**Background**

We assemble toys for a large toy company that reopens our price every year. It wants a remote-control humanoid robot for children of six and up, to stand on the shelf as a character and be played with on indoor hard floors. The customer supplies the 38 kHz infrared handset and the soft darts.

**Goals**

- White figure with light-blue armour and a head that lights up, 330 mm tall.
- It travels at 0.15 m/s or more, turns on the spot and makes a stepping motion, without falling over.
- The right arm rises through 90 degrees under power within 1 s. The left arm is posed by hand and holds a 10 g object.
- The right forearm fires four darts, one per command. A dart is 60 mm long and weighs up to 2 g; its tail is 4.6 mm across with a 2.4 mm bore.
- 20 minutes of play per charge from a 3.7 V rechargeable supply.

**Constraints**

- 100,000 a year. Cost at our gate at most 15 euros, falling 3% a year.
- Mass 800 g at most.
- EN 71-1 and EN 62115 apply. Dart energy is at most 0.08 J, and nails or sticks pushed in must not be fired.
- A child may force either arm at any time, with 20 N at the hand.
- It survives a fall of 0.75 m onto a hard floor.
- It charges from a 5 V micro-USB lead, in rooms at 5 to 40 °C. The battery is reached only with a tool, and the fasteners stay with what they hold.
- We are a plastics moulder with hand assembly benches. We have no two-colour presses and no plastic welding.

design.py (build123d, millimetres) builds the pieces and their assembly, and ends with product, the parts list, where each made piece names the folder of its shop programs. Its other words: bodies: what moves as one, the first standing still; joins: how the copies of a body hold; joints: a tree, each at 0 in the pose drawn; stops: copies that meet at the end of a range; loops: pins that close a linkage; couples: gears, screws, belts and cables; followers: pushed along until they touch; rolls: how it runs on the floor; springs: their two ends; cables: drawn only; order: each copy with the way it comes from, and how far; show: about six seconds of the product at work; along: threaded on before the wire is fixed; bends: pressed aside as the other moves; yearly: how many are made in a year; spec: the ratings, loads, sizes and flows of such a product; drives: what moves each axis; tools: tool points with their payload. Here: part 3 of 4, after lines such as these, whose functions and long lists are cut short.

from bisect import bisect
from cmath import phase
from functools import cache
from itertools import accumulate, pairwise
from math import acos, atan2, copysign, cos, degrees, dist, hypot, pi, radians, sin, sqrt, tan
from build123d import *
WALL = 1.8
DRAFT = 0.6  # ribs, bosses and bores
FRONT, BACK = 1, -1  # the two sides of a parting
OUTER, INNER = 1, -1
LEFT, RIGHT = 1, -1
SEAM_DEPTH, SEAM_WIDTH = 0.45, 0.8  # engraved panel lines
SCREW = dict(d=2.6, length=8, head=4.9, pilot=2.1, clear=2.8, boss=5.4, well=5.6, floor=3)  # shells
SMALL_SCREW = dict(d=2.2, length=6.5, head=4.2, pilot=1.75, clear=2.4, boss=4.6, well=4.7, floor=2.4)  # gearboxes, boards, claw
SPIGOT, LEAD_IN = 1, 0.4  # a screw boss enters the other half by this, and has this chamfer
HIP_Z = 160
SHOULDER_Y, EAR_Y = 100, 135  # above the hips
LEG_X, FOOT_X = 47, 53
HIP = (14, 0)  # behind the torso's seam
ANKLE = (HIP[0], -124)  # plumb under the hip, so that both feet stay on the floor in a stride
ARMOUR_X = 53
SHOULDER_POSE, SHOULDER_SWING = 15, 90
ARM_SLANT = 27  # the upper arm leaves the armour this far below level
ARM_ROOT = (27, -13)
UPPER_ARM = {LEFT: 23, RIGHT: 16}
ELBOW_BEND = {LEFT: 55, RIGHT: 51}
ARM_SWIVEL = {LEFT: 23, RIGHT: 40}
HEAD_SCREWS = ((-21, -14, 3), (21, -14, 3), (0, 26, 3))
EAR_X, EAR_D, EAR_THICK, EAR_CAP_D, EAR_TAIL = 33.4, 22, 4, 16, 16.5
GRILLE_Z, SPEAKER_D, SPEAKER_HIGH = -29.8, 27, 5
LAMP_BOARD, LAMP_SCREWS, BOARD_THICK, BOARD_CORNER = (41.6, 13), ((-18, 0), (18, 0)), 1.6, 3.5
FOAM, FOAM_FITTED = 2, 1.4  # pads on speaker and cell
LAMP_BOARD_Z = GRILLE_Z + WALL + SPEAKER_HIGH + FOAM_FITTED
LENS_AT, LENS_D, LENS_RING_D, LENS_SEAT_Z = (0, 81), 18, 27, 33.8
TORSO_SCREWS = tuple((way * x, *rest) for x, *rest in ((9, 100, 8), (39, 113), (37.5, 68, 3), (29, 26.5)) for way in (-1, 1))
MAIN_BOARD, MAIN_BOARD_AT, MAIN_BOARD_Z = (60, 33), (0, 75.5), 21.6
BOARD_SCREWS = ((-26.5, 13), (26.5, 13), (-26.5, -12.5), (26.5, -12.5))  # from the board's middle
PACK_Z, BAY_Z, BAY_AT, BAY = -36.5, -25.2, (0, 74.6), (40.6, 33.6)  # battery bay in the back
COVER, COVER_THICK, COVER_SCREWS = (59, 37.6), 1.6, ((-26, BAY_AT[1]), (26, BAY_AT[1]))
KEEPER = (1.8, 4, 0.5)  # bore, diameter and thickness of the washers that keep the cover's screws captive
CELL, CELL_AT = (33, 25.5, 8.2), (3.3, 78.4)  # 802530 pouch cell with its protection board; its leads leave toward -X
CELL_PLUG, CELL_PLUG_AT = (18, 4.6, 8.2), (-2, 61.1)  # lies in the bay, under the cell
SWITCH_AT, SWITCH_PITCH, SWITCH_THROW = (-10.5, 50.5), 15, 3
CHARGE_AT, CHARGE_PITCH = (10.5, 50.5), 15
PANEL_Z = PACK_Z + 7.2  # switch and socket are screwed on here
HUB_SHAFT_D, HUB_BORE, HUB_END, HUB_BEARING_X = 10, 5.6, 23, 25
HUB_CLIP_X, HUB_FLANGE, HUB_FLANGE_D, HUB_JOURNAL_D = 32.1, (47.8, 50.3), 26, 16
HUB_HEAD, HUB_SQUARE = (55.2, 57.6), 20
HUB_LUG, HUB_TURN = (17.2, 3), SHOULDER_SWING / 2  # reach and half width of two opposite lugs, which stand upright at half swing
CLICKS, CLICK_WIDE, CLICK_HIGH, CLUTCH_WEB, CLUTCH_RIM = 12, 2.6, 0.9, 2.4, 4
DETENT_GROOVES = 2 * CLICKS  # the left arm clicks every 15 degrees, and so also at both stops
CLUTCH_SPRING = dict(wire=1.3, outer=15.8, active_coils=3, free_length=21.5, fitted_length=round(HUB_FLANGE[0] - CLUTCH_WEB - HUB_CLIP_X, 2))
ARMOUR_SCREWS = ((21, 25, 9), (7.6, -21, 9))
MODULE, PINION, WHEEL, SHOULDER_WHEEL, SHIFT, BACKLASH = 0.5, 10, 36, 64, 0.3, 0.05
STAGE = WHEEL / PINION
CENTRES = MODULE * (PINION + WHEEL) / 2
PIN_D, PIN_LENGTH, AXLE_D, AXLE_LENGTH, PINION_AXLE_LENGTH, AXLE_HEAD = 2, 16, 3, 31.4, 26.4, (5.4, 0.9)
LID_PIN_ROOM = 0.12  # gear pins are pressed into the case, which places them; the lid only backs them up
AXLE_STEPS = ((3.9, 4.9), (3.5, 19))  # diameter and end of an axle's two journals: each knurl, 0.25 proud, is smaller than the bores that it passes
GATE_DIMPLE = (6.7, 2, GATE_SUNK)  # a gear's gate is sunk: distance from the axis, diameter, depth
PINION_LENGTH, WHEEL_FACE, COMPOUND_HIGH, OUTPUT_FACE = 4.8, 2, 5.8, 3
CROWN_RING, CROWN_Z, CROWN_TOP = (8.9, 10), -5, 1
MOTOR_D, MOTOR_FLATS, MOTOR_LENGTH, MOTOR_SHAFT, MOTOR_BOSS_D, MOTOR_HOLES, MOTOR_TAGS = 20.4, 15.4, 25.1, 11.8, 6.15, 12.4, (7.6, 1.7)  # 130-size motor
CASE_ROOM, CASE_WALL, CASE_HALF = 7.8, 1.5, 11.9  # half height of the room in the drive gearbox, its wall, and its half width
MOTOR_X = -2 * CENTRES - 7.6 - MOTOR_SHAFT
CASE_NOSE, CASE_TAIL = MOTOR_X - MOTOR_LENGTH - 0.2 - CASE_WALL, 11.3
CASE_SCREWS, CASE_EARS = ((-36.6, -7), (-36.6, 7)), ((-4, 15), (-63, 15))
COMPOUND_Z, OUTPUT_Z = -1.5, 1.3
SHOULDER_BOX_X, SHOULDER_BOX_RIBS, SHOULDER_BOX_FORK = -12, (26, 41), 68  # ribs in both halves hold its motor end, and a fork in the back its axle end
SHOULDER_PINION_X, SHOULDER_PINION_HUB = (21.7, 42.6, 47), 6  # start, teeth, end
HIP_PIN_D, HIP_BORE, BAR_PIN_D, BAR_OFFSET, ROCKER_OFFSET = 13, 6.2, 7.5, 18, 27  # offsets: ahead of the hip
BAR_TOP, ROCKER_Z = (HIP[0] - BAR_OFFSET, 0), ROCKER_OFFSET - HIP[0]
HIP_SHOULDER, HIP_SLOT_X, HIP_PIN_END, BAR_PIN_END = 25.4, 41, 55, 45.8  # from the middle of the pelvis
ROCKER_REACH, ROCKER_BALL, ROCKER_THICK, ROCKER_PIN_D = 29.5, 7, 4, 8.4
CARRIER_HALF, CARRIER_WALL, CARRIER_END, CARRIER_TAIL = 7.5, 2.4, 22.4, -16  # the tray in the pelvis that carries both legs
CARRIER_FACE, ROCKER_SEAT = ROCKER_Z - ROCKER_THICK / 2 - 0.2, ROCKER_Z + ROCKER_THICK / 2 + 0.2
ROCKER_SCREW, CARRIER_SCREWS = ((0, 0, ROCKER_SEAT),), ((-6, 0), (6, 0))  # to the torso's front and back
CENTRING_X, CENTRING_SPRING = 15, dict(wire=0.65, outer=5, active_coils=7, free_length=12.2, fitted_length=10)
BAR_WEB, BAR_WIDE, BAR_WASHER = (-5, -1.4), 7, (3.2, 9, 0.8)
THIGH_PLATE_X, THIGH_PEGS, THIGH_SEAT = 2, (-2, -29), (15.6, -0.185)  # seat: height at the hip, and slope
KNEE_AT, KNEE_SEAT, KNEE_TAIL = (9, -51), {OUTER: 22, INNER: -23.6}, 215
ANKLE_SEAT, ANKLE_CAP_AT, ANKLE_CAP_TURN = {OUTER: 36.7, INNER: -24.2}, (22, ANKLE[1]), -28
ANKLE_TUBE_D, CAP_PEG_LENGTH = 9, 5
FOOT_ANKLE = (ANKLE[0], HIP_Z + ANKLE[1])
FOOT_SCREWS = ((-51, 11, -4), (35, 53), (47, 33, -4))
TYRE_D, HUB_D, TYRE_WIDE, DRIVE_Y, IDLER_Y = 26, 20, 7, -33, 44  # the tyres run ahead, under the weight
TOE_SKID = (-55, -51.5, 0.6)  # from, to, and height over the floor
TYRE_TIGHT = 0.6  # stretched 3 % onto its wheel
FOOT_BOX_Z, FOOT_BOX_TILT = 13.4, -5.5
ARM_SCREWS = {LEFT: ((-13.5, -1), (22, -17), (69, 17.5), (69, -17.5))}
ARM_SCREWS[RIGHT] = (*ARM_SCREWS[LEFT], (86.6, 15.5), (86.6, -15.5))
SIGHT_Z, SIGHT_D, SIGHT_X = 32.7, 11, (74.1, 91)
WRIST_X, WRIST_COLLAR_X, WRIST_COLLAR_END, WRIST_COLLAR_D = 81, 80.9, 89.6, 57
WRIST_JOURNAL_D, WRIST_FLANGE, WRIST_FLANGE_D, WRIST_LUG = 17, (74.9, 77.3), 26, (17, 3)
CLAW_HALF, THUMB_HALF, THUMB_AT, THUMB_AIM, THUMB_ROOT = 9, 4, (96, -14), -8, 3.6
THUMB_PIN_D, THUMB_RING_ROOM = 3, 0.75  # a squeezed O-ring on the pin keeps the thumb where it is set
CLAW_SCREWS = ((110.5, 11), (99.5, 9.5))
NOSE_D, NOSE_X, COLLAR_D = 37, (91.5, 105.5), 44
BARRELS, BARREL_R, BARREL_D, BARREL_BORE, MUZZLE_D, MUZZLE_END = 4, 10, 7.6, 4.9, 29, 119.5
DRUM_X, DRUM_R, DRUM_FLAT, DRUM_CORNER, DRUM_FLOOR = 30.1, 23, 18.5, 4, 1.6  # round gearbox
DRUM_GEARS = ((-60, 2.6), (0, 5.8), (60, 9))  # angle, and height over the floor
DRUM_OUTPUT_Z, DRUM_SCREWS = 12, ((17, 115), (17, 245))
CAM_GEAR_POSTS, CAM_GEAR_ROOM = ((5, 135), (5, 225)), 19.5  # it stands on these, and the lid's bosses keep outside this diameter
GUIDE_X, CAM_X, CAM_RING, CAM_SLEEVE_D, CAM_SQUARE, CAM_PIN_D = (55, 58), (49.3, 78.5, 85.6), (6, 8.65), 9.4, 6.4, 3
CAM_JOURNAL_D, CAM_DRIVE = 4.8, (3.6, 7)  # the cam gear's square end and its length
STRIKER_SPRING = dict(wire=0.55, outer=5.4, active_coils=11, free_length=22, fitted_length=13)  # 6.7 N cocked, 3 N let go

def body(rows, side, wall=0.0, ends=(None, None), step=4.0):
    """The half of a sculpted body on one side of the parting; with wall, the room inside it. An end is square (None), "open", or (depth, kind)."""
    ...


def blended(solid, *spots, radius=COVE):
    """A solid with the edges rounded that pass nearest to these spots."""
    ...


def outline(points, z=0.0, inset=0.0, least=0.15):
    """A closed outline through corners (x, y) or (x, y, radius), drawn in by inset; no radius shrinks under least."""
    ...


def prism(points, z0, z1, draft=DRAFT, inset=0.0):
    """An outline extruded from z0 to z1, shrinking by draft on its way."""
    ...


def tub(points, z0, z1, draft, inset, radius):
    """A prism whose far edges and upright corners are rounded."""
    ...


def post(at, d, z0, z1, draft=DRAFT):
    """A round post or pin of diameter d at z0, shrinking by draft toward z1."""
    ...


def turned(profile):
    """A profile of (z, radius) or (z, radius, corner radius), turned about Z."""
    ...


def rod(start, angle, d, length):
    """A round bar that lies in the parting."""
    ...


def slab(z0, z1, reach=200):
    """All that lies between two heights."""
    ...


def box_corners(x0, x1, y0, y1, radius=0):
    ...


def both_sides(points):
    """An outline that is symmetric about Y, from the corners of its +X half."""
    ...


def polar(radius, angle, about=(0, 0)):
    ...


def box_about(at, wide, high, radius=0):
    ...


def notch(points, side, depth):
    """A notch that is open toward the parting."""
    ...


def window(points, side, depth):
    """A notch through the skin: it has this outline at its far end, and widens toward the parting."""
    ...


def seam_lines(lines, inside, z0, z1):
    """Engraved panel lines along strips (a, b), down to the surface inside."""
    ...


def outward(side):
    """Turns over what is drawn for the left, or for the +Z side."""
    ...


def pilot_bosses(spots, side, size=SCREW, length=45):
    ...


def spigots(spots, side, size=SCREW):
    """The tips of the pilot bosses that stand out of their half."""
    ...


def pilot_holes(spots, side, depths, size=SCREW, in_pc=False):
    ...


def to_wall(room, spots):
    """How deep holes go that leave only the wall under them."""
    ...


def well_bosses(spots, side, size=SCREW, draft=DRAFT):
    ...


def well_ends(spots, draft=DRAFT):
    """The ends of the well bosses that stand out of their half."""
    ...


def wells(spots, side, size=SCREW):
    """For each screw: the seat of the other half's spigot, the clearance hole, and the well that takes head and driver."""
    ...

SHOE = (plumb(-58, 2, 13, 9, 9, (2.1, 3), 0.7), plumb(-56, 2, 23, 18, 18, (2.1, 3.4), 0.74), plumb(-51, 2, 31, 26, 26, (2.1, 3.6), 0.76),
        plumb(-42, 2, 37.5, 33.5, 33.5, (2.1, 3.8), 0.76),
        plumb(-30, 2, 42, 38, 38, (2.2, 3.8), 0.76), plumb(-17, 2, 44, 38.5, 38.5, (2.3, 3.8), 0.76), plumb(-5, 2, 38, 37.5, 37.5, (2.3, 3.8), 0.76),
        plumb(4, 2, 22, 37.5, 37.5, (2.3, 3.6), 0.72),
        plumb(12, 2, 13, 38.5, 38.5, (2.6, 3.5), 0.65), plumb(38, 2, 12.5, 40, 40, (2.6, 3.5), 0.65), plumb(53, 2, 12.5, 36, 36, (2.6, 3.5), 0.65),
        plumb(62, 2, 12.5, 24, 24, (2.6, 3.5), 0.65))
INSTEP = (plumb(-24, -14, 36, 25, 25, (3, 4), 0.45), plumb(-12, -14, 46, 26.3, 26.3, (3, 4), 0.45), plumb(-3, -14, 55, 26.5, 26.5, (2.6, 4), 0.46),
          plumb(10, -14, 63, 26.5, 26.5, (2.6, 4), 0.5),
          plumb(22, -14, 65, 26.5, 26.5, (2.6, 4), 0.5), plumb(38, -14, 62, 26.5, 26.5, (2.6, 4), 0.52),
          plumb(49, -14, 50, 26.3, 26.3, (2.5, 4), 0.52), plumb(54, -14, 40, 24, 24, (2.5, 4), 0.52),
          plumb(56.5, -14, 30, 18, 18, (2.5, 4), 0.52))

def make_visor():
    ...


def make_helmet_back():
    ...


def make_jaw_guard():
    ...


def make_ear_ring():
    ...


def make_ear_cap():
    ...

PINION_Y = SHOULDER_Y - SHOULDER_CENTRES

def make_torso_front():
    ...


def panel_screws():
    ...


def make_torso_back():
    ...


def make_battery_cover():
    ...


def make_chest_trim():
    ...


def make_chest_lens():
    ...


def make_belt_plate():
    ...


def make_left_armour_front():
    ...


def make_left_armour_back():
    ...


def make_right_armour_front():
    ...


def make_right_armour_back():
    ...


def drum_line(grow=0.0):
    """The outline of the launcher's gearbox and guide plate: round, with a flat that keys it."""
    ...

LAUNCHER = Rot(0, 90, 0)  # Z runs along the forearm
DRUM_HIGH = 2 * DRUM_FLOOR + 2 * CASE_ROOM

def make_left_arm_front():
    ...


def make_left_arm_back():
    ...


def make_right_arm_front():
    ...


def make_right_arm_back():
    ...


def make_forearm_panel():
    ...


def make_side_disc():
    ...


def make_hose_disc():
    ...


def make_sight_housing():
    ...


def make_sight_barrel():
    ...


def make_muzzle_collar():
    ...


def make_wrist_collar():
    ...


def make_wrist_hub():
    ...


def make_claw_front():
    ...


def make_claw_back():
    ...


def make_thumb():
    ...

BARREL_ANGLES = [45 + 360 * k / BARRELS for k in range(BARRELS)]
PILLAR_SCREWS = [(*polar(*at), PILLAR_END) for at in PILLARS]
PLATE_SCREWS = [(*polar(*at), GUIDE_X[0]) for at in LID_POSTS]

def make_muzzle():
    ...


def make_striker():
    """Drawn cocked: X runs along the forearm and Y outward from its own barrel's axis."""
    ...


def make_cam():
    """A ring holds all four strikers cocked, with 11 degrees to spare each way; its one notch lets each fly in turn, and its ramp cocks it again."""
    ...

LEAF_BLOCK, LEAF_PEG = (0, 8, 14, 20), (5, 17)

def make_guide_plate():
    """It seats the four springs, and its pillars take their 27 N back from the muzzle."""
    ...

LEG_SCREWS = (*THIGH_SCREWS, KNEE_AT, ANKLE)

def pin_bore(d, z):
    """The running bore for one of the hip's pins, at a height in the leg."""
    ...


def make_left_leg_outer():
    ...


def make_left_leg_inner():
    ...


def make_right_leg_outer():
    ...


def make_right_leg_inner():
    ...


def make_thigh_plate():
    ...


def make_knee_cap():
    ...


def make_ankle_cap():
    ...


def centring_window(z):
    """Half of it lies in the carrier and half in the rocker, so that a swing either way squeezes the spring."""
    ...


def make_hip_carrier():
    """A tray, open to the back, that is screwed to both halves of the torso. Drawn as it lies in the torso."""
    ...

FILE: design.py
def make_leg_bar():
    """The hidden link of the leg's parallelogram; X runs from its upper eye to its lower."""
    length, middle = HIP[1] - ANKLE[1], FOOT_X - LEG_X
    with BuildPart() as bar:
        add(prism(box_corners(0, length, 0.1 - BAR_WIDE / 2, BAR_WIDE / 2 - 0.1), *BAR_WEB))
        add([post((0, 0), BAR_PIN_D + 3.6, BAR_WEB[1], -15.2), post((length, 0), BAR_WIDE, BAR_WEB[0], 2 * middle - BAR_WEB[0])])
        add([post((0, 0), pin_bore(BAR_PIN_D, 0), 0, -16, -DRAFT), post((length, 0), AXLE_D + 0.1, BAR_WEB[0], 20, -DRAFT)], mode=Mode.SUBTRACT)
    return bar.part


def make_rocker():
    """Its ball ends lie in slots of the two legs, so that they swing oppositely."""
    arm = [(CENTRING_X + 3.5, CARRIER_HALF, 1), (21, 3.8, 3), (25.5, 2.5), (ROCKER_REACH - 2, 2.5)]
    with BuildPart() as rocker:
        with BuildSketch():
            add(Face(outline(both_sides([*((x, -y, *rest) for x, y, *rest in arm), *arm[::-1]]))))
            Circle(ROCKER_PIN_D)
        extrude(amount=ROCKER_THICK / 2, both=True)
        with GridLocations(2 * ROCKER_REACH, 0, 2, 1):
            Sphere(ROCKER_BALL / 2)
        add(slab(-ROCKER_THICK / 2, ROCKER_THICK / 2), mode=Mode.INTERSECT)
        Hole(ROCKER_PIN_D / 2 + 0.08)
        add(centring_window(CARRIER_FACE + 0.1 - ROCKER_Z), mode=Mode.SUBTRACT)
    return rocker.part


# ---------------------------------------------------------------- Feet (both alike: X runs backward, Y up, Z to the robot's left)
DRIVE_AT = (DRIVE_Y, TYRE_D / 2)
FOOT_BOX = Pos(*DRIVE_AT, FOOT_BOX_Z) * Rot(0, 180, 0) * Rot(0, 0, FOOT_BOX_TILT)  # its motor points back
BAR_FOOT, IDLER_AT = (FOOT_ANKLE[0] - BAR_OFFSET, FOOT_ANKLE[1]), (IDLER_Y, HUB_D / 2)
EAR_Z = FOOT_BOX_Z + CASE_WALL  # the gearbox's ears bear here


def foot_box_screws():
    return [tuple((FOOT_BOX * Pos(*at)).position)[:2] for at in CASE_EARS]


def foot_skin(side, wall=0.0):
    instep = body(INSTEP, side, wall).split(Plane.XZ.offset(-6.5 - wall / 2), Keep.BOTTOM)
    return body(SHOE, side, wall, step=3.5).fuse(instep)


def foot_openings(side):
    """Windows for the two wheels, the gearbox's belly, and the leg bar and leads"""
    wheel = TYRE_WIDE / 2 + 0.8
    end, deep = (DRIVE_Y + 43, FOOT_BOX_Z + CASE_ROOM + CASE_WALL + 0.4) if side == OUTER else (DRIVE_Y + 11.5, wheel)
    return [window(box_corners(DRIVE_Y - 11.3, end - 0.2, -1, 6), side, deep), window(box_corners(IDLER_Y - 9.4, IDLER_Y + 9.4, -1, 5.8), side, wheel),
            window(box_corners(BAR_FOOT[0] - 6.4, 9.8, 44.2, 70), side, 12.2)]


def foot_half(side):
    hollow, shoe = foot_skin(side, WALL), body(SHOE, side, SEAM_DEPTH, step=3.5)
    inside = [post(FOOT_ANKLE, ANKLE_TUBE_D + 3.4, 21.5 * side, 45 * side, -DRAFT), post(BAR_FOOT, 6, 11.2 * side, 45 * side, -DRAFT),
              post(IDLER_AT, 6, (TYRE_WIDE / 2 + 0.3) * side, 45 * side, -DRAFT)]
    if side == OUTER:
        inside += [*well_bosses(FOOT_SCREWS, side), *(post(at, SMALL_SCREW["boss"], EAR_Z, 45, -DRAFT) for at in foot_box_screws())]
    else:
        inside += [*pilot_bosses(FOOT_SCREWS, side), post(DRIVE_AT, 6, -TYRE_WIDE / 2 - 0.3, -45, -DRAFT)]  # with the axle's outer bearing
    with BuildPart() as room:
        add(hollow)
        add(inside, mode=Mode.SUBTRACT)
    with BuildPart() as half:
        add(blended(foot_skin(side), (7, 14, 26 * side), (56, 12, 9 * side)))  # where the instep stands on the shoe
        add(seam_lines([((-43.6, 33), (-42.6, 42)), ((-39, 26), (-49.5, 21.4)), ((-50.4, 20.6), (-47, 14.5))], shoe, -0.5 * side, 45 * side),
            mode=Mode.SUBTRACT)  # toe cap
        add(post(FOOT_ANKLE, ANKLE_TUBE_D + 4.6, 25 * side, 27.7 * side, 3))  # thrust ring
        add(prism(box_corners(*TOE_SKID, 3.6, 0.6), 0, 6 * side))
        add(blended(room.part, (60, 7, 23 * side)), mode=Mode.SUBTRACT)  # rounded in the heel
        idler, bar, drive = (side * depth for depth in to_wall(hollow, (IDLER_AT, BAR_FOOT, DRIVE_AT)))
        add([*foot_openings(side), post(FOOT_ANKLE, ANKLE_TUBE_D + 0.15, 20 * side, 30 * side, -DRAFT),
             post(BAR_FOOT, AXLE_D + (-0.03 if side == OUTER else 0.05), 10 * side, 15.2 * side, 0), post(BAR_FOOT, 2.4, 15.2 * side, bar),
             post(IDLER_AT, AXLE_D + 0.15, 15.3 * side, 0, -DRAFT), post(IDLER_AT, 2.6, 15.3 * side, idler)], mode=Mode.SUBTRACT)
        if side == OUTER:
            add(well_ends(FOOT_SCREWS))
            add([*wells(FOOT_SCREWS, side),
                 *(post(at, SMALL_SCREW["pilot"], EAR_Z, depth) for at, depth in zip(foot_box_screws(), to_wall(hollow, foot_box_screws())))],
                mode=Mode.SUBTRACT)
        else:
            add(spigots(FOOT_SCREWS, side))
            add([*pilot_holes(FOOT_SCREWS, side, to_wall(hollow, FOOT_SCREWS)), post(DRIVE_AT, AXLE_D + 0.15, -9.4, 0, -DRAFT),
                 post(DRIVE_AT, 2.9, -9.4, drive, 0.5)], mode=Mode.SUBTRACT)
    return half.part


def make_foot_left_half():
    return foot_half(OUTER)


def make_foot_right_half():
    return foot_half(INNER)


def make_wheel():
    half, rim = TYRE_WIDE / 2, HUB_D / 2
    with BuildPart() as wheel:
        add(turned([(-half, 1.7), (-half, 3), (-0.8, 3.1), (-0.8, rim - 1.6), (-half, rim - 1.5), (-half, rim - 0.4), (-half + 0.5, rim - 0.04),
                    (0, rim), (half - 0.5, rim - 0.04), (half, rim - 0.4),
                    (half, rim - 1.5), (0.8, rim - 1.6), (0.8, 3.1), (half, 3), (half, AXLE_D / 2 - 0.04), (-half + 0.3, AXLE_D / 2 - 0.04)]))
    return wheel.part


def make_tyre():
    half, bore = TYRE_WIDE / 2, (HUB_D - TYRE_TIGHT) / 2
    with BuildPart() as tyre:
        add(turned([(-half, bore), (-half, TYRE_D / 2, 0.8), (half, TYRE_D / 2, 0.8), (half, bore)]))
    return tyre.part


# ---------------------------------------------------------------- Gears


def involute(angle):
    return tan(angle) - angle


def half_tooth(teeth, radius):
    """Half the angle that a tooth fills at a radius. Pinions are shifted out, and wheels in."""
    pressure, shift = radians(20), SHIFT if teeth == PINION else -SHIFT
    base = MODULE * teeth / 2 * cos(pressure)
    return (pi / 2 + 2 * shift * tan(pressure) - BACKLASH / MODULE) / teeth + involute(pressure) - involute(acos(min(base / radius, 1)))


def gear_face(teeth):
    """A spur gear's outline, with a tooth on +X."""
    shift = SHIFT if teeth == PINION else -SHIFT
    root, tip = MODULE * (teeth / 2 + shift - 1.25), MODULE * (teeth / 2 + shift + (0.85 if teeth == PINION else 1))
    start, edges = max(root, MODULE * teeth / 2 * cos(radians(20))), []
    for k in range(teeth):
        spot = lambda radius, way, tooth=k: polar(radius, 360 * tooth / teeth + way * degrees(half_tooth(teeth, radius)))
        for way in (-1, 1):
            edges.append(Edge.make_three_point_arc(*(spot(r, way) for r in (start, 0.6 * start + 0.4 * tip, tip))))
            if start > root:
                edges.append(Edge.make_line(spot(root, way), spot(start, way)))
        edges += [Edge.make_line(spot(tip, -1), spot(tip, 1)), Edge.make_line(spot(root, 1), spot(root, -1, k + 1))]
    return Face(Wire(edges))


def teeth_between(teeth, z0, z1):
    return Solid.extrude(Pos(0, 0, z0) * gear_face(teeth), (0, 0, z1 - z0))


def make_motor_pinion():
    with BuildPart() as pinion:
        add(teeth_between(PINION, 0, PINION_LENGTH))
        Hole((PIN_D - 0.04) / 2)
    return pinion.part


def gate_dimple(face, side):
    """The recess for a gate's pip, in a face that looks toward side."""
    radius, d, depth = GATE_DIMPLE
    return post((radius, 0), d, face, face - side * depth, 20)


def make_compound_gear():
    with BuildPart() as gear:
        add([teeth_between(WHEEL, 0, WHEEL_FACE), teeth_between(PINION, WHEEL_FACE, COMPOUND_HIGH)])
        Hole((PIN_D + 0.1) / 2)
        add(gate_dimple(0, BACK), mode=Mode.SUBTRACT)
    return gear.part


def output_wheel():
    return teeth_between(WHEEL, 0, OUTPUT_FACE) - (post((0, 0), 14, OUTPUT_FACE, OUTPUT_FACE - 1.2, 5) - post((0, 0), 6.6, OUTPUT_FACE, OUTPUT_FACE - 1.2, -5))


def make_output_gear():
    with BuildPart() as gear:
        add(output_wheel())
        Hole((AXLE_STEPS[1][0] - 0.08) / 2)
    return gear.part


def make_cam_gear():
    """The launcher's last gear: it runs in the lid, its square end slips into the cam, and it stands on two posts of the case."""
    floor, (drive, deep) = DRUM_FLOOR + DRUM_OUTPUT_Z, CAM_DRIVE
    shoulder = CAM_X[0] - 0.2 - DRUM_X - floor
    with BuildPart() as gear:
        add([output_wheel(), post((0, 0), CAM_JOURNAL_D, OUTPUT_FACE, shoulder, 0),
             prism(box_about((0, 0), drive, drive, 0.5), shoulder, shoulder + deep)])
        chamfer(gear.faces().sort_by(Axis.Z)[-1].edges(), LEAD_IN)
        add(post((0, 0), 1.5, shoulder + deep, OUTPUT_FACE - 1), mode=Mode.SUBTRACT)
    return gear.part


def make_crown_gear():
    """The motor's axis lies in z = 0. At each radius a tooth has the section of the rack that meshes with the pinion there."""
    tip, root = MODULE * (1 - PINION / 2 - SHIFT), -MODULE * (PINION / 2 + SHIFT + 1.25)

    def section(radius):
        rolling = radius / STAGE
        slope, half = tan(acos(MODULE * PINION / 2 * cos(radians(20)) / rolling)), pi * radius / WHEEL - rolling * half_tooth(PINION,
                rolling) - BACKLASH
        return Wire.make_polygon([(radius, way * min(half - (z + rolling) * slope, 0.68), z)
                                  for way, z in ((-1, root), (1, root), (1, tip), (-1, tip))])

    with BuildPart() as crown:
        add([post((0, 0), 2 * CROWN_RING[1] + 0.1, CROWN_Z, root, 0), teeth_between(PINION, root, CROWN_TOP)])
        with PolarLocations(0, WHEEL, 180 / WHEEL):
            add(Solid.make_loft([section(r) for r in CROWN_RING], ruled=True))
        Hole((PIN_D + 0.1) / 2)
    return crown.part


def axle_shank(length):
    """The corners (z, radius) of an axle's stepped shank, from its head to its tip."""
    (first, first_end), (second, second_end) = AXLE_STEPS
    return [(0, first / 2), (first_end - 0.3, first / 2), (first_end, second / 2), (second_end - 0.3, second / 2), (second_end, AXLE_D / 2),
            (length - 0.3, AXLE_D / 2), (length, AXLE_D / 2 - 0.3), (length, 0)]


def axle(length):
    with BuildPart() as shaft:
        add(turned([(-AXLE_HEAD[1], 0), (-AXLE_HEAD[1], AXLE_HEAD[0] / 2, 0.25), (0, AXLE_HEAD[0] / 2), *axle_shank(length)]))
    return shaft.part


def make_axle():
    return axle(AXLE_LENGTH)


def make_pinion_axle():
    return axle(PINION_AXLE_LENGTH)


# ---------------------------------------------------------------- Drive gearbox of the feet and the right shoulder (origin on its axle, motor toward -X)
CASE_LINE = [(CASE_NOSE, -CASE_HALF, 2), (-22, -CASE_HALF), (CASE_TAIL, -CASE_TAIL, 11), (CASE_TAIL, CASE_TAIL, 11), (-22, CASE_HALF),
             (CASE_NOSE, CASE_HALF, 2)]
MOTOR_ROOM = box_corners(CASE_NOSE, MOTOR_X + CASE_WALL + 0.1, -CASE_HALF, CASE_HALF, 2)
GEAR_ROOM = [(MOTOR_X, -CASE_HALF, 2), *CASE_LINE[1:-1], (MOTOR_X, CASE_HALF, 2)]
COMPOUND_AT, CROWN_AT = (-CENTRES, 0), (-2 * CENTRES, 0)


def case_openings(side):
    """Seats for the motor's rear boss and its two tags."""
    return [rod((CASE_NOSE - 1, 0), 0, MOTOR_BOSS_D + 0.1, 3),
            *(notch(box_corners(CASE_NOSE - 1, CASE_NOSE + 2, y - 1.4, y + 1.4), side, 3.2) for y in (-MOTOR_TAGS[0], MOTOR_TAGS[0]))]


def case_half(side, bosses):
    floor, top = CASE_ROOM * side, (CASE_ROOM + CASE_WALL) * side
    screws = (well_bosses if side == FRONT else pilot_bosses)(CASE_SCREWS, side, SMALL_SCREW)
    with BuildPart() as room:
        add([tub(line, 0, floor, 1, CASE_WALL - 0.1, CASE_WALL / 2) for line in (MOTOR_ROOM, GEAR_ROOM)])
        add(prism(box_corners(MOTOR_X - MOTOR_LENGTH - 0.1, MOTOR_X - 5, -7, 7), floor, floor - side, -1))  # the can's square rear edge lies here
        add([*screws, *(post(at, d, z, top, -DRAFT) for at, d, z in bosses)], mode=Mode.SUBTRACT)
    with BuildPart() as half:
        add(tub(CASE_LINE, 0, top, 1, 0, 1.5 * CASE_WALL))
        add(room.part, mode=Mode.SUBTRACT)
        add([*case_openings(side), rod((MOTOR_X - 1, 0), 0, MOTOR_BOSS_D + 0.1, 3), post((0, 0), AXLE_STEPS[side == FRONT][0] + 0.15, 4 * side, top, -DRAFT),
             *(post(at, PIN_D + (LID_PIN_ROOM if side == FRONT else -0.02), 0, (PIN_LENGTH / 2 + (0.2 if side == FRONT else 0)) * side, 0)
               for at in (COMPOUND_AT, CROWN_AT))], mode=Mode.SUBTRACT)
    return half.part


def make_gearbox_base():
    with BuildPart() as base:
        add(case_half(BACK, (((0, 0), 6.8, -5.4), (COMPOUND_AT, 5, CROWN_Z - 0.4), (CROWN_AT, 5, CROWN_Z - 0.05),
                             ((3.3 - CENTRES, 0), 2.4, COMPOUND_Z - 0.1))))
        fillet([base.edges().sort_by_distance((x + 2.5, y, -CASE_ROOM))[0] for x, y in CASE_SCREWS], CASE_WALL / 4)
        add(spigots(CASE_SCREWS, BACK, SMALL_SCREW))
        add([prism([(x - 3, 10.9), (x + 3, 10.9), (x + 3, y + 3, 2.8), (x - 3, y + 3, 2.8)], -CASE_WALL, 0, 0) for x, y in CASE_EARS])
        add([*pilot_holes(CASE_SCREWS, BACK, (7.6, 7.6), SMALL_SCREW), *(post(at, SMALL_SCREW["clear"], -CASE_WALL, 0, 0) for at in CASE_EARS)],
            mode=Mode.SUBTRACT)
    return base.part


def make_gearbox_lid():
    with BuildPart() as lid:
        add(case_half(FRONT, (((0, 0), 6.4, OUTPUT_Z + OUTPUT_FACE + 0.15), (COMPOUND_AT, 4.2, COMPOUND_Z + COMPOUND_HIGH + 0.15),
                              (CROWN_AT, 4.2, CROWN_TOP + 0.15))))
        add(wells(CASE_SCREWS, FRONT, SMALL_SCREW), mode=Mode.SUBTRACT)
    return lid.part


# ---------------------------------------------------------------- Launcher gearbox (origin on the motor's face)
DRUM_TOP = DRUM_FLOOR + 2 * CASE_ROOM
DRUM_SPOTS = [polar(*at) for at in DRUM_SCREWS]

def make_launcher_case():
    with BuildPart() as case:
        extrude(drum_line(-0.17), amount=DRUM_TOP, dir=(0, 0, 1), taper=-0.55)
        fillet(case.edges().group_by(Axis.Z)[0], 1.5 * CASE_WALL)
        extrude(Pos(0, 0, DRUM_FLOOR) * drum_line(-1.65), amount=2 * CASE_ROOM, dir=(0, 0, 1), taper=-0.55, mode=Mode.SUBTRACT)
        fillet(case.edges().filter_by_position(Axis.Z, DRUM_FLOOR - 0.01, DRUM_FLOOR + 0.01), CASE_WALL / 2)
        add([*(post(polar(CENTRES, angle), 3.8, DRUM_FLOOR + z - 0.1, 1, -1) for angle, z in DRUM_GEARS),
             *(post(polar(*at), 2.4, DRUM_FLOOR + DRUM_OUTPUT_Z - 0.1, 1, -DRAFT) for at in CAM_GEAR_POSTS),
             *(post(at, SMALL_SCREW["boss"], DRUM_TOP, 1, -0.8) for at in DRUM_SPOTS)])
        add([*(post(polar(CENTRES, angle), PIN_D - 0.02, DRUM_FLOOR - 0.2, DRUM_TOP, 0) for angle, _ in DRUM_GEARS),
             *(post(at, SMALL_SCREW["pilot"], DRUM_TOP, 3, 0.7) for at in DRUM_SPOTS),
             post((0, 0), MOTOR_BOSS_D + 0.05, 0, DRUM_FLOOR, 0), *(post((way * MOTOR_HOLES / 2, 0), 2.2, 0, DRUM_FLOOR, 0) for way in (-1, 1))],
            mode=Mode.SUBTRACT)
    return case.part


def make_launcher_lid():
    posts, gear_room = [(x, y, z - DRUM_X) for x, y, z in PLATE_SCREWS], post((0, 0), CAM_GEAR_ROOM, DRUM_TOP, 0, -0.5)
    with BuildPart() as lid:
        extrude(Pos(0, 0, DRUM_TOP) * drum_line(), amount=DRUM_FLOOR, dir=(0, 0, 1))
        with BuildSketch(Plane.XY.offset(DRUM_TOP)):  # spigot in the case's mouth
            add(drum_line(-1.56))
            add(drum_line(-2.5), mode=Mode.SUBTRACT)
        extrude(amount=-0.6)
        add([post((0, 0), CAM_JOURNAL_D + 2.6, DRUM_FLOOR + DRUM_OUTPUT_Z + OUTPUT_FACE + 0.1, DRUM_TOP + 1, 0),
             *pilot_bosses(posts, BACK, SMALL_SCREW, posts[0][2] - DRUM_HIGH),
             *(post(polar(CENTRES, angle), 3.9, DRUM_FLOOR + z + COMPOUND_HIGH + 0.15, DRUM_TOP + 1, -0.5) - gear_room for angle, z in DRUM_GEARS)])
        add([*(post(polar(CENTRES, angle), PIN_D + LID_PIN_ROOM, 0, DRUM_TOP + 0.4, 0) for angle, _ in DRUM_GEARS),
             post((0, 0), CAM_JOURNAL_D + 0.2, 0, DRUM_HIGH, 0),
             *(post((x, y), SMALL_SCREW["pilot"], z + SPIGOT, DRUM_HIGH) for x, y, z in posts),
             *(post(at, SMALL_SCREW["clear"], DRUM_TOP, DRUM_HIGH, 0) for at in DRUM_SPOTS)], mode=Mode.SUBTRACT)
    return lid.part


# ---------------------------------------------------------------- Shoulder (Z runs outward from the middle of the torso)


def click_ridge():
    """One tooth of the clutch, on the inner face of the hub's flange."""
    face = Plane.YZ.offset(8.6) * outline([(-CLICK_WIDE / 2, HUB_FLANGE[0]), (-0.15, HUB_FLANGE[0] - CLICK_HIGH), (0.15, HUB_FLANGE[0] - CLICK_HIGH),
                                           (CLICK_WIDE / 2, HUB_FLANGE[0])])
    return Solid.extrude(Face(face), (4, 0, 0))


def click_groove():
    face = Plane.YZ.offset(8.2) * outline([(-CLICK_WIDE / 2, HUB_FLANGE[0]), (-0.02, HUB_FLANGE[0] - CLICK_HIGH - 0.1),
                                           (0.02, HUB_FLANGE[0] - CLICK_HIGH - 0.1), (CLICK_WIDE / 2, HUB_FLANGE[0])])
    return Solid.extrude(Face(face), (4.8, 0, 0))


def make_shoulder_hub():
    shaft = HUB_SHAFT_D / 2
    with BuildPart() as hub:
        add(turned([(HUB_END, 0), (HUB_END, shaft - 0.6), (HUB_END + 0.4, shaft - 0.23), (HUB_FLANGE[0], shaft), (HUB_FLANGE[0], HUB_FLANGE_D / 2),
                    (HUB_FLANGE[1], HUB_FLANGE_D / 2),
                    (HUB_FLANGE[1], HUB_JOURNAL_D / 2), (HUB_HEAD[0], HUB_JOURNAL_D / 2), (HUB_HEAD[0], 0)]))
        with BuildSketch(Plane.XY.offset(HUB_HEAD[0])):
            RectangleRounded(HUB_SQUARE, HUB_SQUARE, 1, -HUB_TURN)
        extrude(amount=HUB_HEAD[1] - HUB_HEAD[0])
        with BuildSketch(Plane.XY.offset(HUB_FLANGE[0])):  # stop lugs
            Rectangle(2 * HUB_LUG[0], 2 * HUB_LUG[1])
        extrude(amount=HUB_FLANGE[1] - HUB_FLANGE[0])
        with PolarLocations(0, CLICKS, -HUB_TURN):
            add(click_ridge())
        add(post((0, 0), 12, HUB_CLIP_X - 1.05, HUB_CLIP_X, 0) - post((0, 0), 8, HUB_END, HUB_FLANGE[0], 0), mode=Mode.SUBTRACT)  # groove for DIN 6799 8
        add([post((0, 0), HUB_BORE, HUB_END, HUB_FLANGE[1], -0.5), post((0, 0), HUB_JOURNAL_D - 4.4, HUB_FLANGE[1], HUB_HEAD[1], -1)],
            mode=Mode.SUBTRACT)
    return hub.part


def clutch_disc(rim, grooves):
    """What gear and detent plate share: a grooved web, and a collar that centres the spring."""
    with BuildPart() as disc:
        add([*rim, post((0, 0), 13, HUB_FLANGE[0] - 1, HUB_FLANGE[0] - 6.5, 1)])
        with PolarLocations(0, grooves):
            add(click_groove(), mode=Mode.SUBTRACT)
        add(post((0, 0), HUB_SHAFT_D + 0.1, 30, 50, 0), mode=Mode.SUBTRACT)
    return disc.part


def make_shoulder_gear():
    face = HUB_FLANGE[0]
    rim = teeth_between(SHOULDER_WHEEL, face - CLUTCH_RIM, face) - post((0, 0), 27.4, face - CLUTCH_RIM, face - CLUTCH_WEB, 3)
    return clutch_disc([rim], CLICKS)


def make_detent_plate():
    web = HUB_FLANGE[0] - CLUTCH_WEB, HUB_FLANGE[0]
    return clutch_disc([post((0, 0), HUB_FLANGE_D + 2, *web, 0), prism(box_corners(-3, 3, -20.5, -12, 0.5), *web, 0)], DETENT_GROOVES)


def make_shoulder_pinion():
    start, teeth, end = SHOULDER_PINION_X
    with BuildPart() as pinion:
        add([post((0, 0), SHOULDER_PINION_HUB + 0.1, teeth, start, 0.5), teeth_between(PINION, teeth, end)])
        add([post((0, 0), AXLE_D - 0.08, start, start + 10, 0), post((0, 0), 2.4, start + 10, teeth - 2, 0.5)], mode=Mode.SUBTRACT)
    return pinion.part


# ---------------------------------------------------------------- Springs, boards and bought parts


def coil(wire, outer, fitted_length, **_):
    with BuildPart() as spring:
        with BuildSketch():
            Circle(outer / 2)
            Circle(outer / 2 - wire, mode=Mode.SUBTRACT)
        extrude(amount=fitted_length)
    return spring.part


def make_clutch_spring():
    return coil(**CLUTCH_SPRING)


def make_striker_spring():
    return coil(**STRIKER_SPRING)


def make_centring_spring():
    return coil(**CENTRING_SPRING)


def board(size, holes):
    with BuildPart() as laminate:
        with BuildSketch():
            RectangleRounded(*size, BOARD_CORNER)
            with Locations(*holes):
                Circle(SMALL_SCREW["clear"] / 2, mode=Mode.SUBTRACT)
        extrude(amount=BOARD_THICK)
    return laminate.part


def make_main_board():
    return board(MAIN_BOARD, BOARD_SCREWS)


def make_lamp_board():
    return board(LAMP_BOARD, LAMP_SCREWS)


def tapping_screw(d, length):
    head = round(1.9 * d, 1)
    with BuildPart() as screw:
        add(turned([(-length, 0), (-length, 0.1 * d), (0.8 * d - length, d / 2), (0, d / 2), (0, head / 2), (0.48 * d, head / 2),
                    (0.83 * d, head / 3), (0.83 * d, 0)]))
        with BuildSketch(Plane.XY.offset(0.83 * d)):
            Rectangle(d, 0.22 * d)
            Rectangle(0.22 * d, d)
        extrude(amount=-0.45 * d, mode=Mode.SUBTRACT)
    return screw.part


def make_motor_screw():
    with BuildPart() as screw:
        add(turned([(-4, 0), (-4, 0.75), (-3.76, 1), (0, 1), (0, 2), (0.7, 2), (1.6, 1.2), (1.6, 0)]))
    return screw.part


def dowel(d, length):
    with BuildPart() as pin:
        Cylinder(d / 2, length, align=(Align.CENTER, Align.CENTER, Align.MIN))
        chamfer(pin.edges().filter_by(GeomType.CIRCLE), d / 10)
    return pin.part


def washer(bore, d, thick):
    with BuildPart() as ring:
        Cylinder(d / 2, thick, align=(Align.CENTER, Align.CENTER, Align.MIN))
        Hole(bore / 2)
    return ring.part


def make_hub_clip():
    with BuildPart() as clip:
        with BuildSketch():
            Circle(8)
            Circle(4, mode=Mode.SUBTRACT)
            Polygon((0, -3.3), (9, -3.6), (9, 3.6), (0, 3.3), align=None, mode=Mode.SUBTRACT)
        extrude(amount=1)
    return clip.part


def o_ring(bore, cord):
    with BuildPart() as ring:
        Torus((bore + cord) / 2, cord / 2)
    return ring.part


def make_motor():
    with BuildPart() as can:
        with BuildSketch():
            Circle(MOTOR_D / 2)
            Rectangle(MOTOR_D, MOTOR_FLATS, mode=Mode.INTERSECT)
        extrude(amount=-MOTOR_LENGTH)
        fillet(can.edges().group_by(Axis.Z)[-1], 1)
        add(post((0, 0), MOTOR_BOSS_D, -MOTOR_LENGTH - 2.1, 1.6, 0))
        with Locations(*((way * MOTOR_TAGS[0], way * MOTOR_TAGS[1], -MOTOR_LENGTH) for way in (-1, 1))):
            Box(0.4, 1.6, 3.4, align=(Align.CENTER, Align.CENTER, Align.MAX))
        with GridLocations(MOTOR_HOLES, 0, 2, 1):
            Hole(1, 3.2)
        Hole(PIN_D / 2 + 0.03)
    return can.part


def make_motor_shaft():
    with BuildPart() as shaft:
        add(post((0, 0), PIN_D, -MOTOR_LENGTH - 2, MOTOR_SHAFT, 0))
    return shaft.part


def make_speaker():
    with BuildPart() as speaker:
        add(turned([(0, SPEAKER_D / 2 - 1.5), (0, SPEAKER_D / 2), (2, SPEAKER_D / 2), (3, 7.5), (SPEAKER_HIGH, 7.5), (SPEAKER_HIGH, 0), (1, 0)]))
    return speaker.part


def make_cell():
    with BuildPart() as cell:
        Box(*CELL, align=(Align.CENTER, Align.CENTER, Align.MAX))
        fillet(cell.edges().filter_by(Axis.X), 1.5)
    return cell.part


def make_cell_pad():
    with BuildPart() as pad:
        Box(30, 28, FOAM, align=(Align.CENTER, Align.CENTER, Align.MAX))
    return pad.part


def make_cell_plug():
    with BuildPart() as plug:
        Box(*CELL_PLUG, align=(Align.CENTER, Align.CENTER, Align.MAX))
        chamfer(plug.edges().filter_by(Axis.X), 0.5)
    return plug.part


def make_speaker_pad():
    with BuildPart() as pad:
        Cylinder(6, FOAM, align=(Align.CENTER, Align.CENTER, Align.MIN))
    return pad.part


def panel_part(pitch, size):
    """A small panel part: a plate with two ears on z = 0, and its body above it."""
    with BuildPart() as part:
        with BuildSketch():
            RectangleRounded(pitch + 4.6, 5.6, 1)
            with GridLocations(pitch, 0, 2, 1):
                Circle(1.2, mode=Mode.SUBTRACT)
        extrude(amount=0.8)
        Box(*size, align=(Align.CENTER, Align.CENTER, Align.MIN))
        with Locations((0, 0, size[2])), GridLocations(5, 0, 2, 1):
            Box(0.5, 1.6, 2.5, align=(Align.CENTER, Align.CENTER, Align.MIN))
    return part.part


def make_power_switch():
    with BuildPart() as switch:
        add(panel_part(SWITCH_PITCH, (10.2, 5.6, 5)))
        Box(3 + SWITCH_THROW, 3.1, 3, align=(Align.CENTER, Align.CENTER, Align.MIN), mode=Mode.SUBTRACT)
    return switch.part


def make_switch_knob():
    with BuildPart() as knob:
        with Locations((0, 0, 2.95)):
            Box(3, 3, PANEL_Z - PACK_Z + 4.5, align=(Align.CENTER, Align.CENTER, Align.MAX))
    return knob.part


def make_charge_socket():
    with BuildPart() as socket:  # micro-USB B
        add(panel_part(CHARGE_PITCH, (9, 5.6, 3)))
        with BuildSketch():
            RectangleRounded(7.8, 2.8, 0.9)
            RectangleRounded(6.9, 1.85, 0.5, mode=Mode.SUBTRACT)
        extrude(amount=PACK_Z - PANEL_Z)
    return socket.part


def make_leaf_switch():
    x0, x1, y0, y1 = LEAF_BLOCK
    with BuildPart() as switch:
        add(prism(box_corners(x0, x1, y0, y1), GUIDE_X[0] - 5, GUIDE_X[0], 0))
        add(prism(box_corners(CAM_SQUARE / 2 + 0.52, CAM_SQUARE / 2 + 0.72, 3.5, y0), GUIDE_X[0] - 4.5, GUIDE_X[0] - 1.5, 0))  # fixed contact
        add(post(LEAF_PEG, 2, GUIDE_X[0] - 5, GUIDE_X[0], 0), mode=Mode.SUBTRACT)
    return switch.part


def make_switch_leaf():
    with BuildPart() as leaf:
        add(prism(box_corners(CAM_SQUARE / 2 + 0.02, CAM_SQUARE / 2 + 0.22, -4, LEAF_BLOCK[2]), GUIDE_X[0] - 4.5, GUIDE_X[0] - 1.5, 0))
    return leaf.part


# ---------------------------------------------------------------- Where everything stands
HANDS = {"left": LEFT, "right": RIGHT}
OVER = Rot(180, 0, 0)
TORSO = Plane.XZ.location * Pos(0, HIP_Z)
HEAD = TORSO * Pos(0, EAR_Y)
HIPS = Plane.YZ.location * Pos(0, HIP_Z)
LEG = {hand: HIPS * Pos(0, 0, hand * LEG_X) for hand in (LEFT, RIGHT)}
FOOT = {hand: Plane.YZ.location * Pos(0, 0, hand * FOOT_X) for hand in (LEFT, RIGHT)}
SHOULDERS = TORSO * Pos(0, SHOULDER_Y) * Rot(-SHOULDER_POSE, 0, 0)
PAD = {hand: SHOULDERS * Pos(hand * ARMOUR_X, 0) for hand in (LEFT, RIGHT)}
HUB = {LEFT: SHOULDERS * Plane.YZ.location, RIGHT: SHOULDERS * Plane((0, 0, 0), x_dir=(0, 0, 1), z_dir=(-1, 0, 0)).location}
ROOT = {hand: PAD[hand] * Pos(hand * ARM_ROOT[0], ARM_ROOT[1]) * Rot(0, 0, -90 + hand * (90 - ARM_SLANT)) * Rot(-hand * ARM_SWIVEL[hand], 0, 0)
        for hand in (LEFT, RIGHT)}
ARM = {hand: ROOT[hand] * Pos(UPPER_ARM[hand], 0) * Rot(0, 0, -hand * ELBOW_BEND[hand]) for hand in (LEFT, RIGHT)}
WRIST, GUN = ARM[LEFT] * LAUNCHER, ARM[RIGHT] * LAUNCHER
DRUM = GUN * Pos(0, 0, DRUM_X)
SHOULDER_BOX = TORSO * Plane((SHOULDER_BOX_X, PINION_Y, 0), x_dir=(0, 1, 0), z_dir=(-1, 0, 0)).location
BOXES = {"left": FOOT[LEFT] * FOOT_BOX, "right": FOOT[RIGHT] * FOOT_BOX, "shoulder": SHOULDER_BOX}
MOTORS = [*(box * Pos(MOTOR_X, 0) * Plane.YZ.location for box in BOXES.values()), DRUM]
BOARD = TORSO * Pos(*MAIN_BOARD_AT, MAIN_BOARD_Z - BOARD_THICK)
LAMP = HEAD * Pos(0, 0, LAMP_BOARD_Z)
COVER_PLACE = TORSO * Pos(*BAY_AT, PACK_Z + COVER_THICK) * OVER
EARS = [HEAD * Pos(way * EAR_X, 0) * Rot(0, way * 90, 0) for way in (LEFT, RIGHT)]
BARRELS_AT = [GUN * Rot(0, 0, angle) * Pos(BARREL_R, 0) for angle in BARREL_ANGLES]
CENTRING = TORSO * Pos(CENTRING_X, -CENTRING_SPRING["fitted_length"] / 2, CARRIER_FACE + 0.1) * Rot(-90, 0, 0)
AXLE_Z, WHEEL_Z = -CASE_ROOM - CASE_WALL - 0.1, FOOT_BOX_Z


def meshed(angle, teeth, toward, other):
    """The angle at which a gear of other teeth stands, if it lies in the direction toward from one that stands at angle."""
    return toward + 180 + 180 / other - (angle - toward) * teeth / other


COMPOUND_ANGLE = meshed(0, PINION, 0, WHEEL)
OUTPUT_ANGLE = meshed(COMPOUND_ANGLE, PINION, 0, WHEEL)
SHOULDER_PINION_ANGLE = meshed(-90 + SHOULDER_POSE, SHOULDER_WHEEL, 180, PINION)


def drum_train():
    """Place and angle of each gear of the launcher, from the motor's pinion to the cam's gear."""
    spots, angles = [(0, 0), *(polar(CENTRES, angle) for angle, _ in DRUM_GEARS), (0, 0)], [0]
    for a, b in pairwise(spots[::-1]):
        angles.insert(0, meshed(angles[0], WHEEL, degrees(atan2(b[1] - a[1], b[0] - a[0])), PINION))
    return [DRUM * Pos(*at, DRUM_FLOOR + z) * Rot(0, 0, angle)
            for at, angle, z in zip(spots, angles, (0.4, *(z for _, z in DRUM_GEARS), DRUM_OUTPUT_Z))]


def caps(at, seat, turn):
    """Left outer, left inner, right outer, right inner."""
    return [LEG[hand] * Pos(*at, hand * seat[side]) * Rot(0, 0, turn) * Rot(0, 90 - 90 * hand * side, 0) for hand in (LEFT, RIGHT)
            for side in (OUTER, INNER)]


def screws(frame, spots, z, side):
    """Screws whose heads bear at height z, and are reached from that side."""
    return [frame * Pos(*at) * Pos(0, 0, z) * outward(side) for at in spots]


DRUM_TRAIN = drum_train()
FLOOR, SMALL_FLOOR = SCREW["floor"], SMALL_SCREW["floor"]
BAR_WASHERS = [HIPS * outward(hand) * Pos(*BAR_TOP, BAR_PIN_END) for hand in (LEFT, RIGHT)]
PLACES = {
    "Shell screw": {"head": screws(HEAD, HEAD_SCREWS, -FLOOR, BACK), "torso": screws(TORSO, TORSO_SCREWS + CARRIER_SCREWS, -FLOOR, BACK),
                    "rocker": screws(TORSO, ROCKER_SCREW, -FLOOR, BACK),
                    **{f"{name} armour": screws(PAD[hand], [(hand * x, y, z) for x, y, z in ARMOUR_SCREWS], -FLOOR, BACK) for name, hand in HANDS.items()},
                    **{f"{name} arm": screws(ARM[hand], [(x, hand * y) for x, y in ARM_SCREWS[hand]], -FLOOR, BACK) for name, hand in HANDS.items()},
                    **{f"{name} leg": screws(LEG[hand], LEG_SCREWS, hand * FLOOR, hand) for name, hand in HANDS.items()},
                    **{f"{name} foot": screws(FOOT[hand], FOOT_SCREWS, FLOOR, OUTER) for name, hand in HANDS.items()},
                    **{f"{name} bar": [washer * Pos(0, 0, BAR_WASHER[2])] for name, washer in zip(HANDS, BAR_WASHERS)}},
    "Small screw": {**{f"{name} box": screws(box, CASE_SCREWS, SMALL_FLOOR, FRONT) for name, box in BOXES.items()},
                    **{f"{name} foot": screws(BOXES[name], CASE_EARS, 0, FRONT) for name in HANDS},
                    "launcher": screws(DRUM, DRUM_SPOTS, DRUM_HIGH, FRONT), "pillars": screws(GUN, PILLAR_SCREWS, -SMALL_FLOOR, BACK),
                    "plate": screws(GUN, PLATE_SCREWS, SMALL_FLOOR, FRONT), "claw": screws(ARM[LEFT], CLAW_SCREWS, -SMALL_FLOOR, BACK),
                    "board": screws(BOARD, BOARD_SCREWS, 0, BACK), "lamp": screws(LAMP, LAMP_SCREWS, BOARD_THICK, FRONT),
                    "cover": screws(TORSO, COVER_SCREWS, PACK_Z, BACK),
                    "panel": screws(TORSO, panel_screws(), PANEL_Z + 0.8, FRONT)},
    "Gear pin": {**{name: [box * Pos(*at, -PIN_LENGTH / 2) for at in (COMPOUND_AT, CROWN_AT)] for name, box in BOXES.items()},
                 "launcher": [DRUM * Pos(*polar(CENTRES, angle), DRUM_FLOOR - 0.2) for angle, _ in DRUM_GEARS]},
}


def placed(name, piece):
    return [place * piece for group in PLACES[name].values() for place in group]


def named(name, *groups):
    """The names of the copies in these groups."""
    everyone = [group for group, places in PLACES[name].items() for _ in places]
    return [f"{name}-{k + 1}" for k, group in enumerate(everyone) if group in groups]


def each(places, piece):
    return [place * piece for place in places]


if __name__ == "__main__":
    assembly = Compound(children=[
        TORSO * make_torso_front(),  # Torso front-1
        TORSO * make_torso_back(),  # Torso back-1
        TORSO * make_chest_trim(),  # Chest trim-1
        TORSO * Pos(*LENS_AT, LENS_SEAT_Z) * make_chest_lens(),  # Chest lens-1
        TORSO * make_belt_plate(),  # Belt plate-1
        COVER_PLACE * make_battery_cover(),  # Battery cover-1
        *each(screws(TORSO, COVER_SCREWS, PACK_Z + COVER_THICK, FRONT), washer(*KEEPER)),  # Keeper washer
        TORSO * Pos(*CELL_AT, BAY_Z) * make_cell(),  # Cell-1
        TORSO * Pos(*CELL_PLUG_AT, BAY_Z) * make_cell_plug(),  # Cell plug-1
        TORSO * Pos(*BAY_AT, PACK_Z + COVER_THICK + FOAM) * make_cell_pad(),  # Cell pad-1
        BOARD * make_main_board(),  # Main board-1
        TORSO * Pos(*SWITCH_AT, PANEL_Z) * make_power_switch(),  # Power switch-1
        TORSO * Pos(SWITCH_AT[0] + SWITCH_THROW / 2, SWITCH_AT[1], PANEL_Z) * make_switch_knob(),  # Switch knob-1
        TORSO * Pos(*CHARGE_AT, PANEL_Z) * make_charge_socket(),  # Charge socket-1
        HEAD * make_visor(),  # Visor-1
        HEAD * make_helmet_back(),  # Helmet back-1
        HEAD * make_jaw_guard(),  # Jaw guard-1
        *each(EARS, make_ear_ring()),  # Ear ring
        *each([ear * Pos(0, 0, 1.6) for ear in EARS], make_ear_cap()),  # Ear cap
        HEAD * Pos(0, 0, GRILLE_Z + WALL) * make_speaker(),  # Speaker-1
        LAMP * Pos(0, 0, -FOAM_FITTED) * make_speaker_pad(),  # Speaker pad-1
        LAMP * make_lamp_board(),  # Lamp board-1
        *each([hub * Rot(0, 0, HUB_TURN) for hub in HUB.values()], make_shoulder_hub()),  # Shoulder hub
        *each([hub * Pos(0, 0, HUB_CLIP_X) for hub in HUB.values()], make_clutch_spring()),  # Clutch spring
        *each([hub * Pos(0, 0, HUB_CLIP_X - 1) for hub in HUB.values()], make_hub_clip()),  # Hub clip
        TORSO * Pos(0, SHOULDER_Y) * Rot(0, 90, 0) * make_detent_plate(),  # Detent plate-1
        HUB[RIGHT] * make_shoulder_gear(),  # Shoulder gear-1
        SHOULDER_BOX * Pos(0, 0, SHOULDER_BOX_X) * Rot(0, 0, SHOULDER_PINION_ANGLE) * make_shoulder_pinion(),  # Shoulder pinion-1
        PAD[LEFT] * make_left_armour_front(),  # Left armour front-1
        PAD[LEFT] * make_left_armour_back(),  # Left armour back-1
        PAD[RIGHT] * make_right_armour_front(),  # Right armour front-1
        PAD[RIGHT] * make_right_armour_back(),  # Right armour back-1
        ARM[LEFT] * make_left_arm_front(),  # Left arm front-1
        ARM[LEFT] * make_left_arm_back(),  # Left arm back-1
        ARM[RIGHT] * make_right_arm_front(),  # Right arm front-1
        ARM[RIGHT] * make_right_arm_back(),  # Right arm back-1
        *each([ARM[hand] * Rot(90 * hand, 0, 0) for hand in (LEFT, RIGHT)], make_side_disc()),  # Side disc
        *each([ARM[hand] * Rot(-90 * hand, 0, 0) for hand in (LEFT, RIGHT)], make_hose_disc()),  # Hose disc
        ARM[LEFT] * make_forearm_panel(),  # Forearm panel-1
        WRIST * make_wrist_hub(),  # Wrist hub-1
        WRIST * Pos(0, 0, WRIST_FLANGE[1] + 0.84) * o_ring(WRIST_JOURNAL_D, 2),  # Wrist ring-1
        WRIST * Pos(0, 0, WRIST_COLLAR_X) * make_wrist_collar(),  # Wrist collar-1
        ARM[LEFT] * make_claw_front(),  # Claw front-1
        ARM[LEFT] * make_claw_back(),  # Claw back-1
        ARM[LEFT] * Pos(*THUMB_AT) * Rot(0, 0, THUMB_AIM) * make_thumb(),  # Thumb-1
        ARM[LEFT] * Pos(*THUMB_AT, -7) * dowel(THUMB_PIN_D, 14),  # Thumb pin-1
        ARM[LEFT] * Pos(*THUMB_AT, -THUMB_HALF - THUMB_RING_ROOM / 2) * o_ring(THUMB_PIN_D, 1),  # Thumb ring-1
        ARM[RIGHT] * make_sight_housing(),  # Sight housing-1
        ARM[RIGHT] * Pos(SIGHT_X[0], 0, SIGHT_Z) * Plane.YZ.location * make_sight_barrel(),  # Sight barrel-1
        GUN * Pos(0, 0, NOSE_X[0]) * make_muzzle_collar(),  # Muzzle collar-1
        GUN * make_muzzle(),  # Muzzle-1
        GUN * make_cam(),  # Cam-1
        GUN * make_guide_plate(),  # Guide plate-1
        GUN * make_leaf_switch(),  # Leaf switch-1
        GUN * make_switch_leaf(),  # Switch leaf-1
        *each([at * Plane.ZX.location for at in BARRELS_AT], make_striker()),  # Striker
        *each([at * Pos(0, 0, GUIDE_X[1]) for at in BARRELS_AT], make_striker_spring()),  # Striker spring
        DRUM * make_launcher_case(),  # Launcher case-1
        DRUM * make_launcher_lid(),  # Launcher lid-1
        DRUM_TRAIN[-1] * make_cam_gear(),  # Cam gear-1
        *each(screws(DRUM, [(way * MOTOR_HOLES / 2, 0) for way in (-1, 1)], DRUM_FLOOR, FRONT), make_motor_screw()),  # Motor screw
        *each(BOXES.values(), make_gearbox_base()),  # Gearbox base
        *each(BOXES.values(), make_gearbox_lid()),  # Gearbox lid
        *each(MOTORS, make_motor()),  # Motor
        *each(MOTORS, make_motor_shaft()),  # Motor shaft
        *each([*(motor * Pos(0, 0, MOTOR_SHAFT - PINION_LENGTH) * Rot(0, 0, -90) for motor in MOTORS[:3]), DRUM_TRAIN[0]], make_motor_pinion()),  # Motor pinion
        *each([box * Pos(*CROWN_AT) for box in BOXES.values()], make_crown_gear()),  # Crown gear
        *each([*(box * Pos(*COMPOUND_AT, COMPOUND_Z) * Rot(0, 0, COMPOUND_ANGLE) for box in BOXES.values()), *DRUM_TRAIN[1:4]], make_compound_gear()),  # Compound gear
        *each([box * Pos(0, 0, OUTPUT_Z + OUTPUT_FACE) * Rot(0, 0, OUTPUT_ANGLE) * OVER for box in BOXES.values()], make_output_gear()),  # Output gear
        *each([BOXES[name] * Pos(0, 0, AXLE_Z) for name in HANDS], make_axle()),  # Axle
        SHOULDER_BOX * Pos(0, 0, AXLE_Z) * make_pinion_axle(),  # Pinion axle-1
        *placed("Gear pin", dowel(PIN_D, PIN_LENGTH)),  # Gear pin
        TORSO * Pos(0, 0, ROCKER_Z) * make_rocker(),  # Rocker-1
        TORSO * make_hip_carrier(),  # Hip carrier-1
        CENTRING * make_centring_spring(),  # Centring spring-1
        *each([LEG[hand] * Pos(*BAR_TOP) * Rot(0, 0, -90) * outward(hand) for hand in (LEFT, RIGHT)], make_leg_bar()),  # Leg bar
        *each(BAR_WASHERS, washer(*BAR_WASHER)),  # Bar washer
        LEG[LEFT] * make_left_leg_outer(),  # Left leg outer-1
        LEG[LEFT] * make_left_leg_inner(),  # Left leg inner-1
        LEG[RIGHT] * make_right_leg_outer(),  # Right leg outer-1
        LEG[RIGHT] * make_right_leg_inner(),  # Right leg inner-1
        *each([LEG[hand] * Pos(THIGH_PLATE_X, 0) * Rot(0, 90 - 90 * hand, 0) for hand in (LEFT, RIGHT)], make_thigh_plate()),  # Thigh plate
        *each(caps(KNEE_AT, KNEE_SEAT, KNEE_TAIL - 270), make_knee_cap()),  # Knee cap
        *each(caps(ANKLE_CAP_AT, ANKLE_SEAT, ANKLE_CAP_TURN), make_ankle_cap()),  # Ankle cap
        *each(FOOT.values(), make_foot_left_half()),  # Foot left half
        *each(FOOT.values(), make_foot_right_half()),  # Foot right half
        *each([*(BOXES[name] * Pos(0, 0, WHEEL_Z) for name in HANDS), *(foot * Pos(*IDLER_AT) for foot in FOOT.values())], make_wheel()),  # Wheel
        *each([BOXES[name] * Pos(0, 0, WHEEL_Z) for name in HANDS], make_tyre()),  # Tyre
        *each([foot * Pos(*at, -14.8 if at == BAR_FOOT else -15) for at in (BAR_FOOT, IDLER_AT) for foot in FOOT.values()], dowel(AXLE_D, 30)),  # Foot pin
        *placed("Shell screw", tapping_screw(SCREW["d"], SCREW["length"])),  # Shell screw
        *placed("Small screw", tapping_screw(SMALL_SCREW["d"], SMALL_SCREW["length"])),  # Small screw
    ])


# ---------------------------------------------------------------- The product


def spot(frame, x=0.0, y=0.0, z=0.0):
    return [round(v, 4) for v in (frame * Pos(x, y, z)).position]


def way(frame, x=0.0, y=0.0, z=1.0):
    return [round(v, 6) for v in ((frame * Pos(x, y, z)).position - frame.position).normalized()]


def copies(number, *pieces):
    return [f"{piece}-{number}" for piece in pieces]


def made(material, finish, *names):
    return {name: {"folder": name.lower().replace(" ", "_"), "material": material, "finish": finish} for name in names}


def hinge(name, on, moves, frame, **more):
    """A hinge about the frame's Z."""
    return {"name": name, "type": "hinge", "on": on, "moves": moves, "at": spot(frame), "axis": way(frame), **more}


def slide(name, on, moves, frame, travel, **more):
    return {**hinge(name, on, moves, frame, range=[0, travel], **more), "type": "slide"}


def geared(follows, drive, ratio, follower, driver):
    return {"follows": follows, "drive": drive, "ratio": ratio, "between": [follower, driver]}


def put(names, frame=None, along=(0, 0, 1), travel=40):
    step = {"put": [names] if isinstance(names, str) else names}
    return {**step, "from": way(frame, *along), "travel": travel} if frame else step


def group(name, *steps):
    return {"group": name, "steps": list(steps)}


BEHIND = (0, 0, -1)
MOTOR_NAME = "130-size brushed DC motor 3 V, 8700 rpm, 0.25 A, 1 A stalled, with 100 nF across its tags"
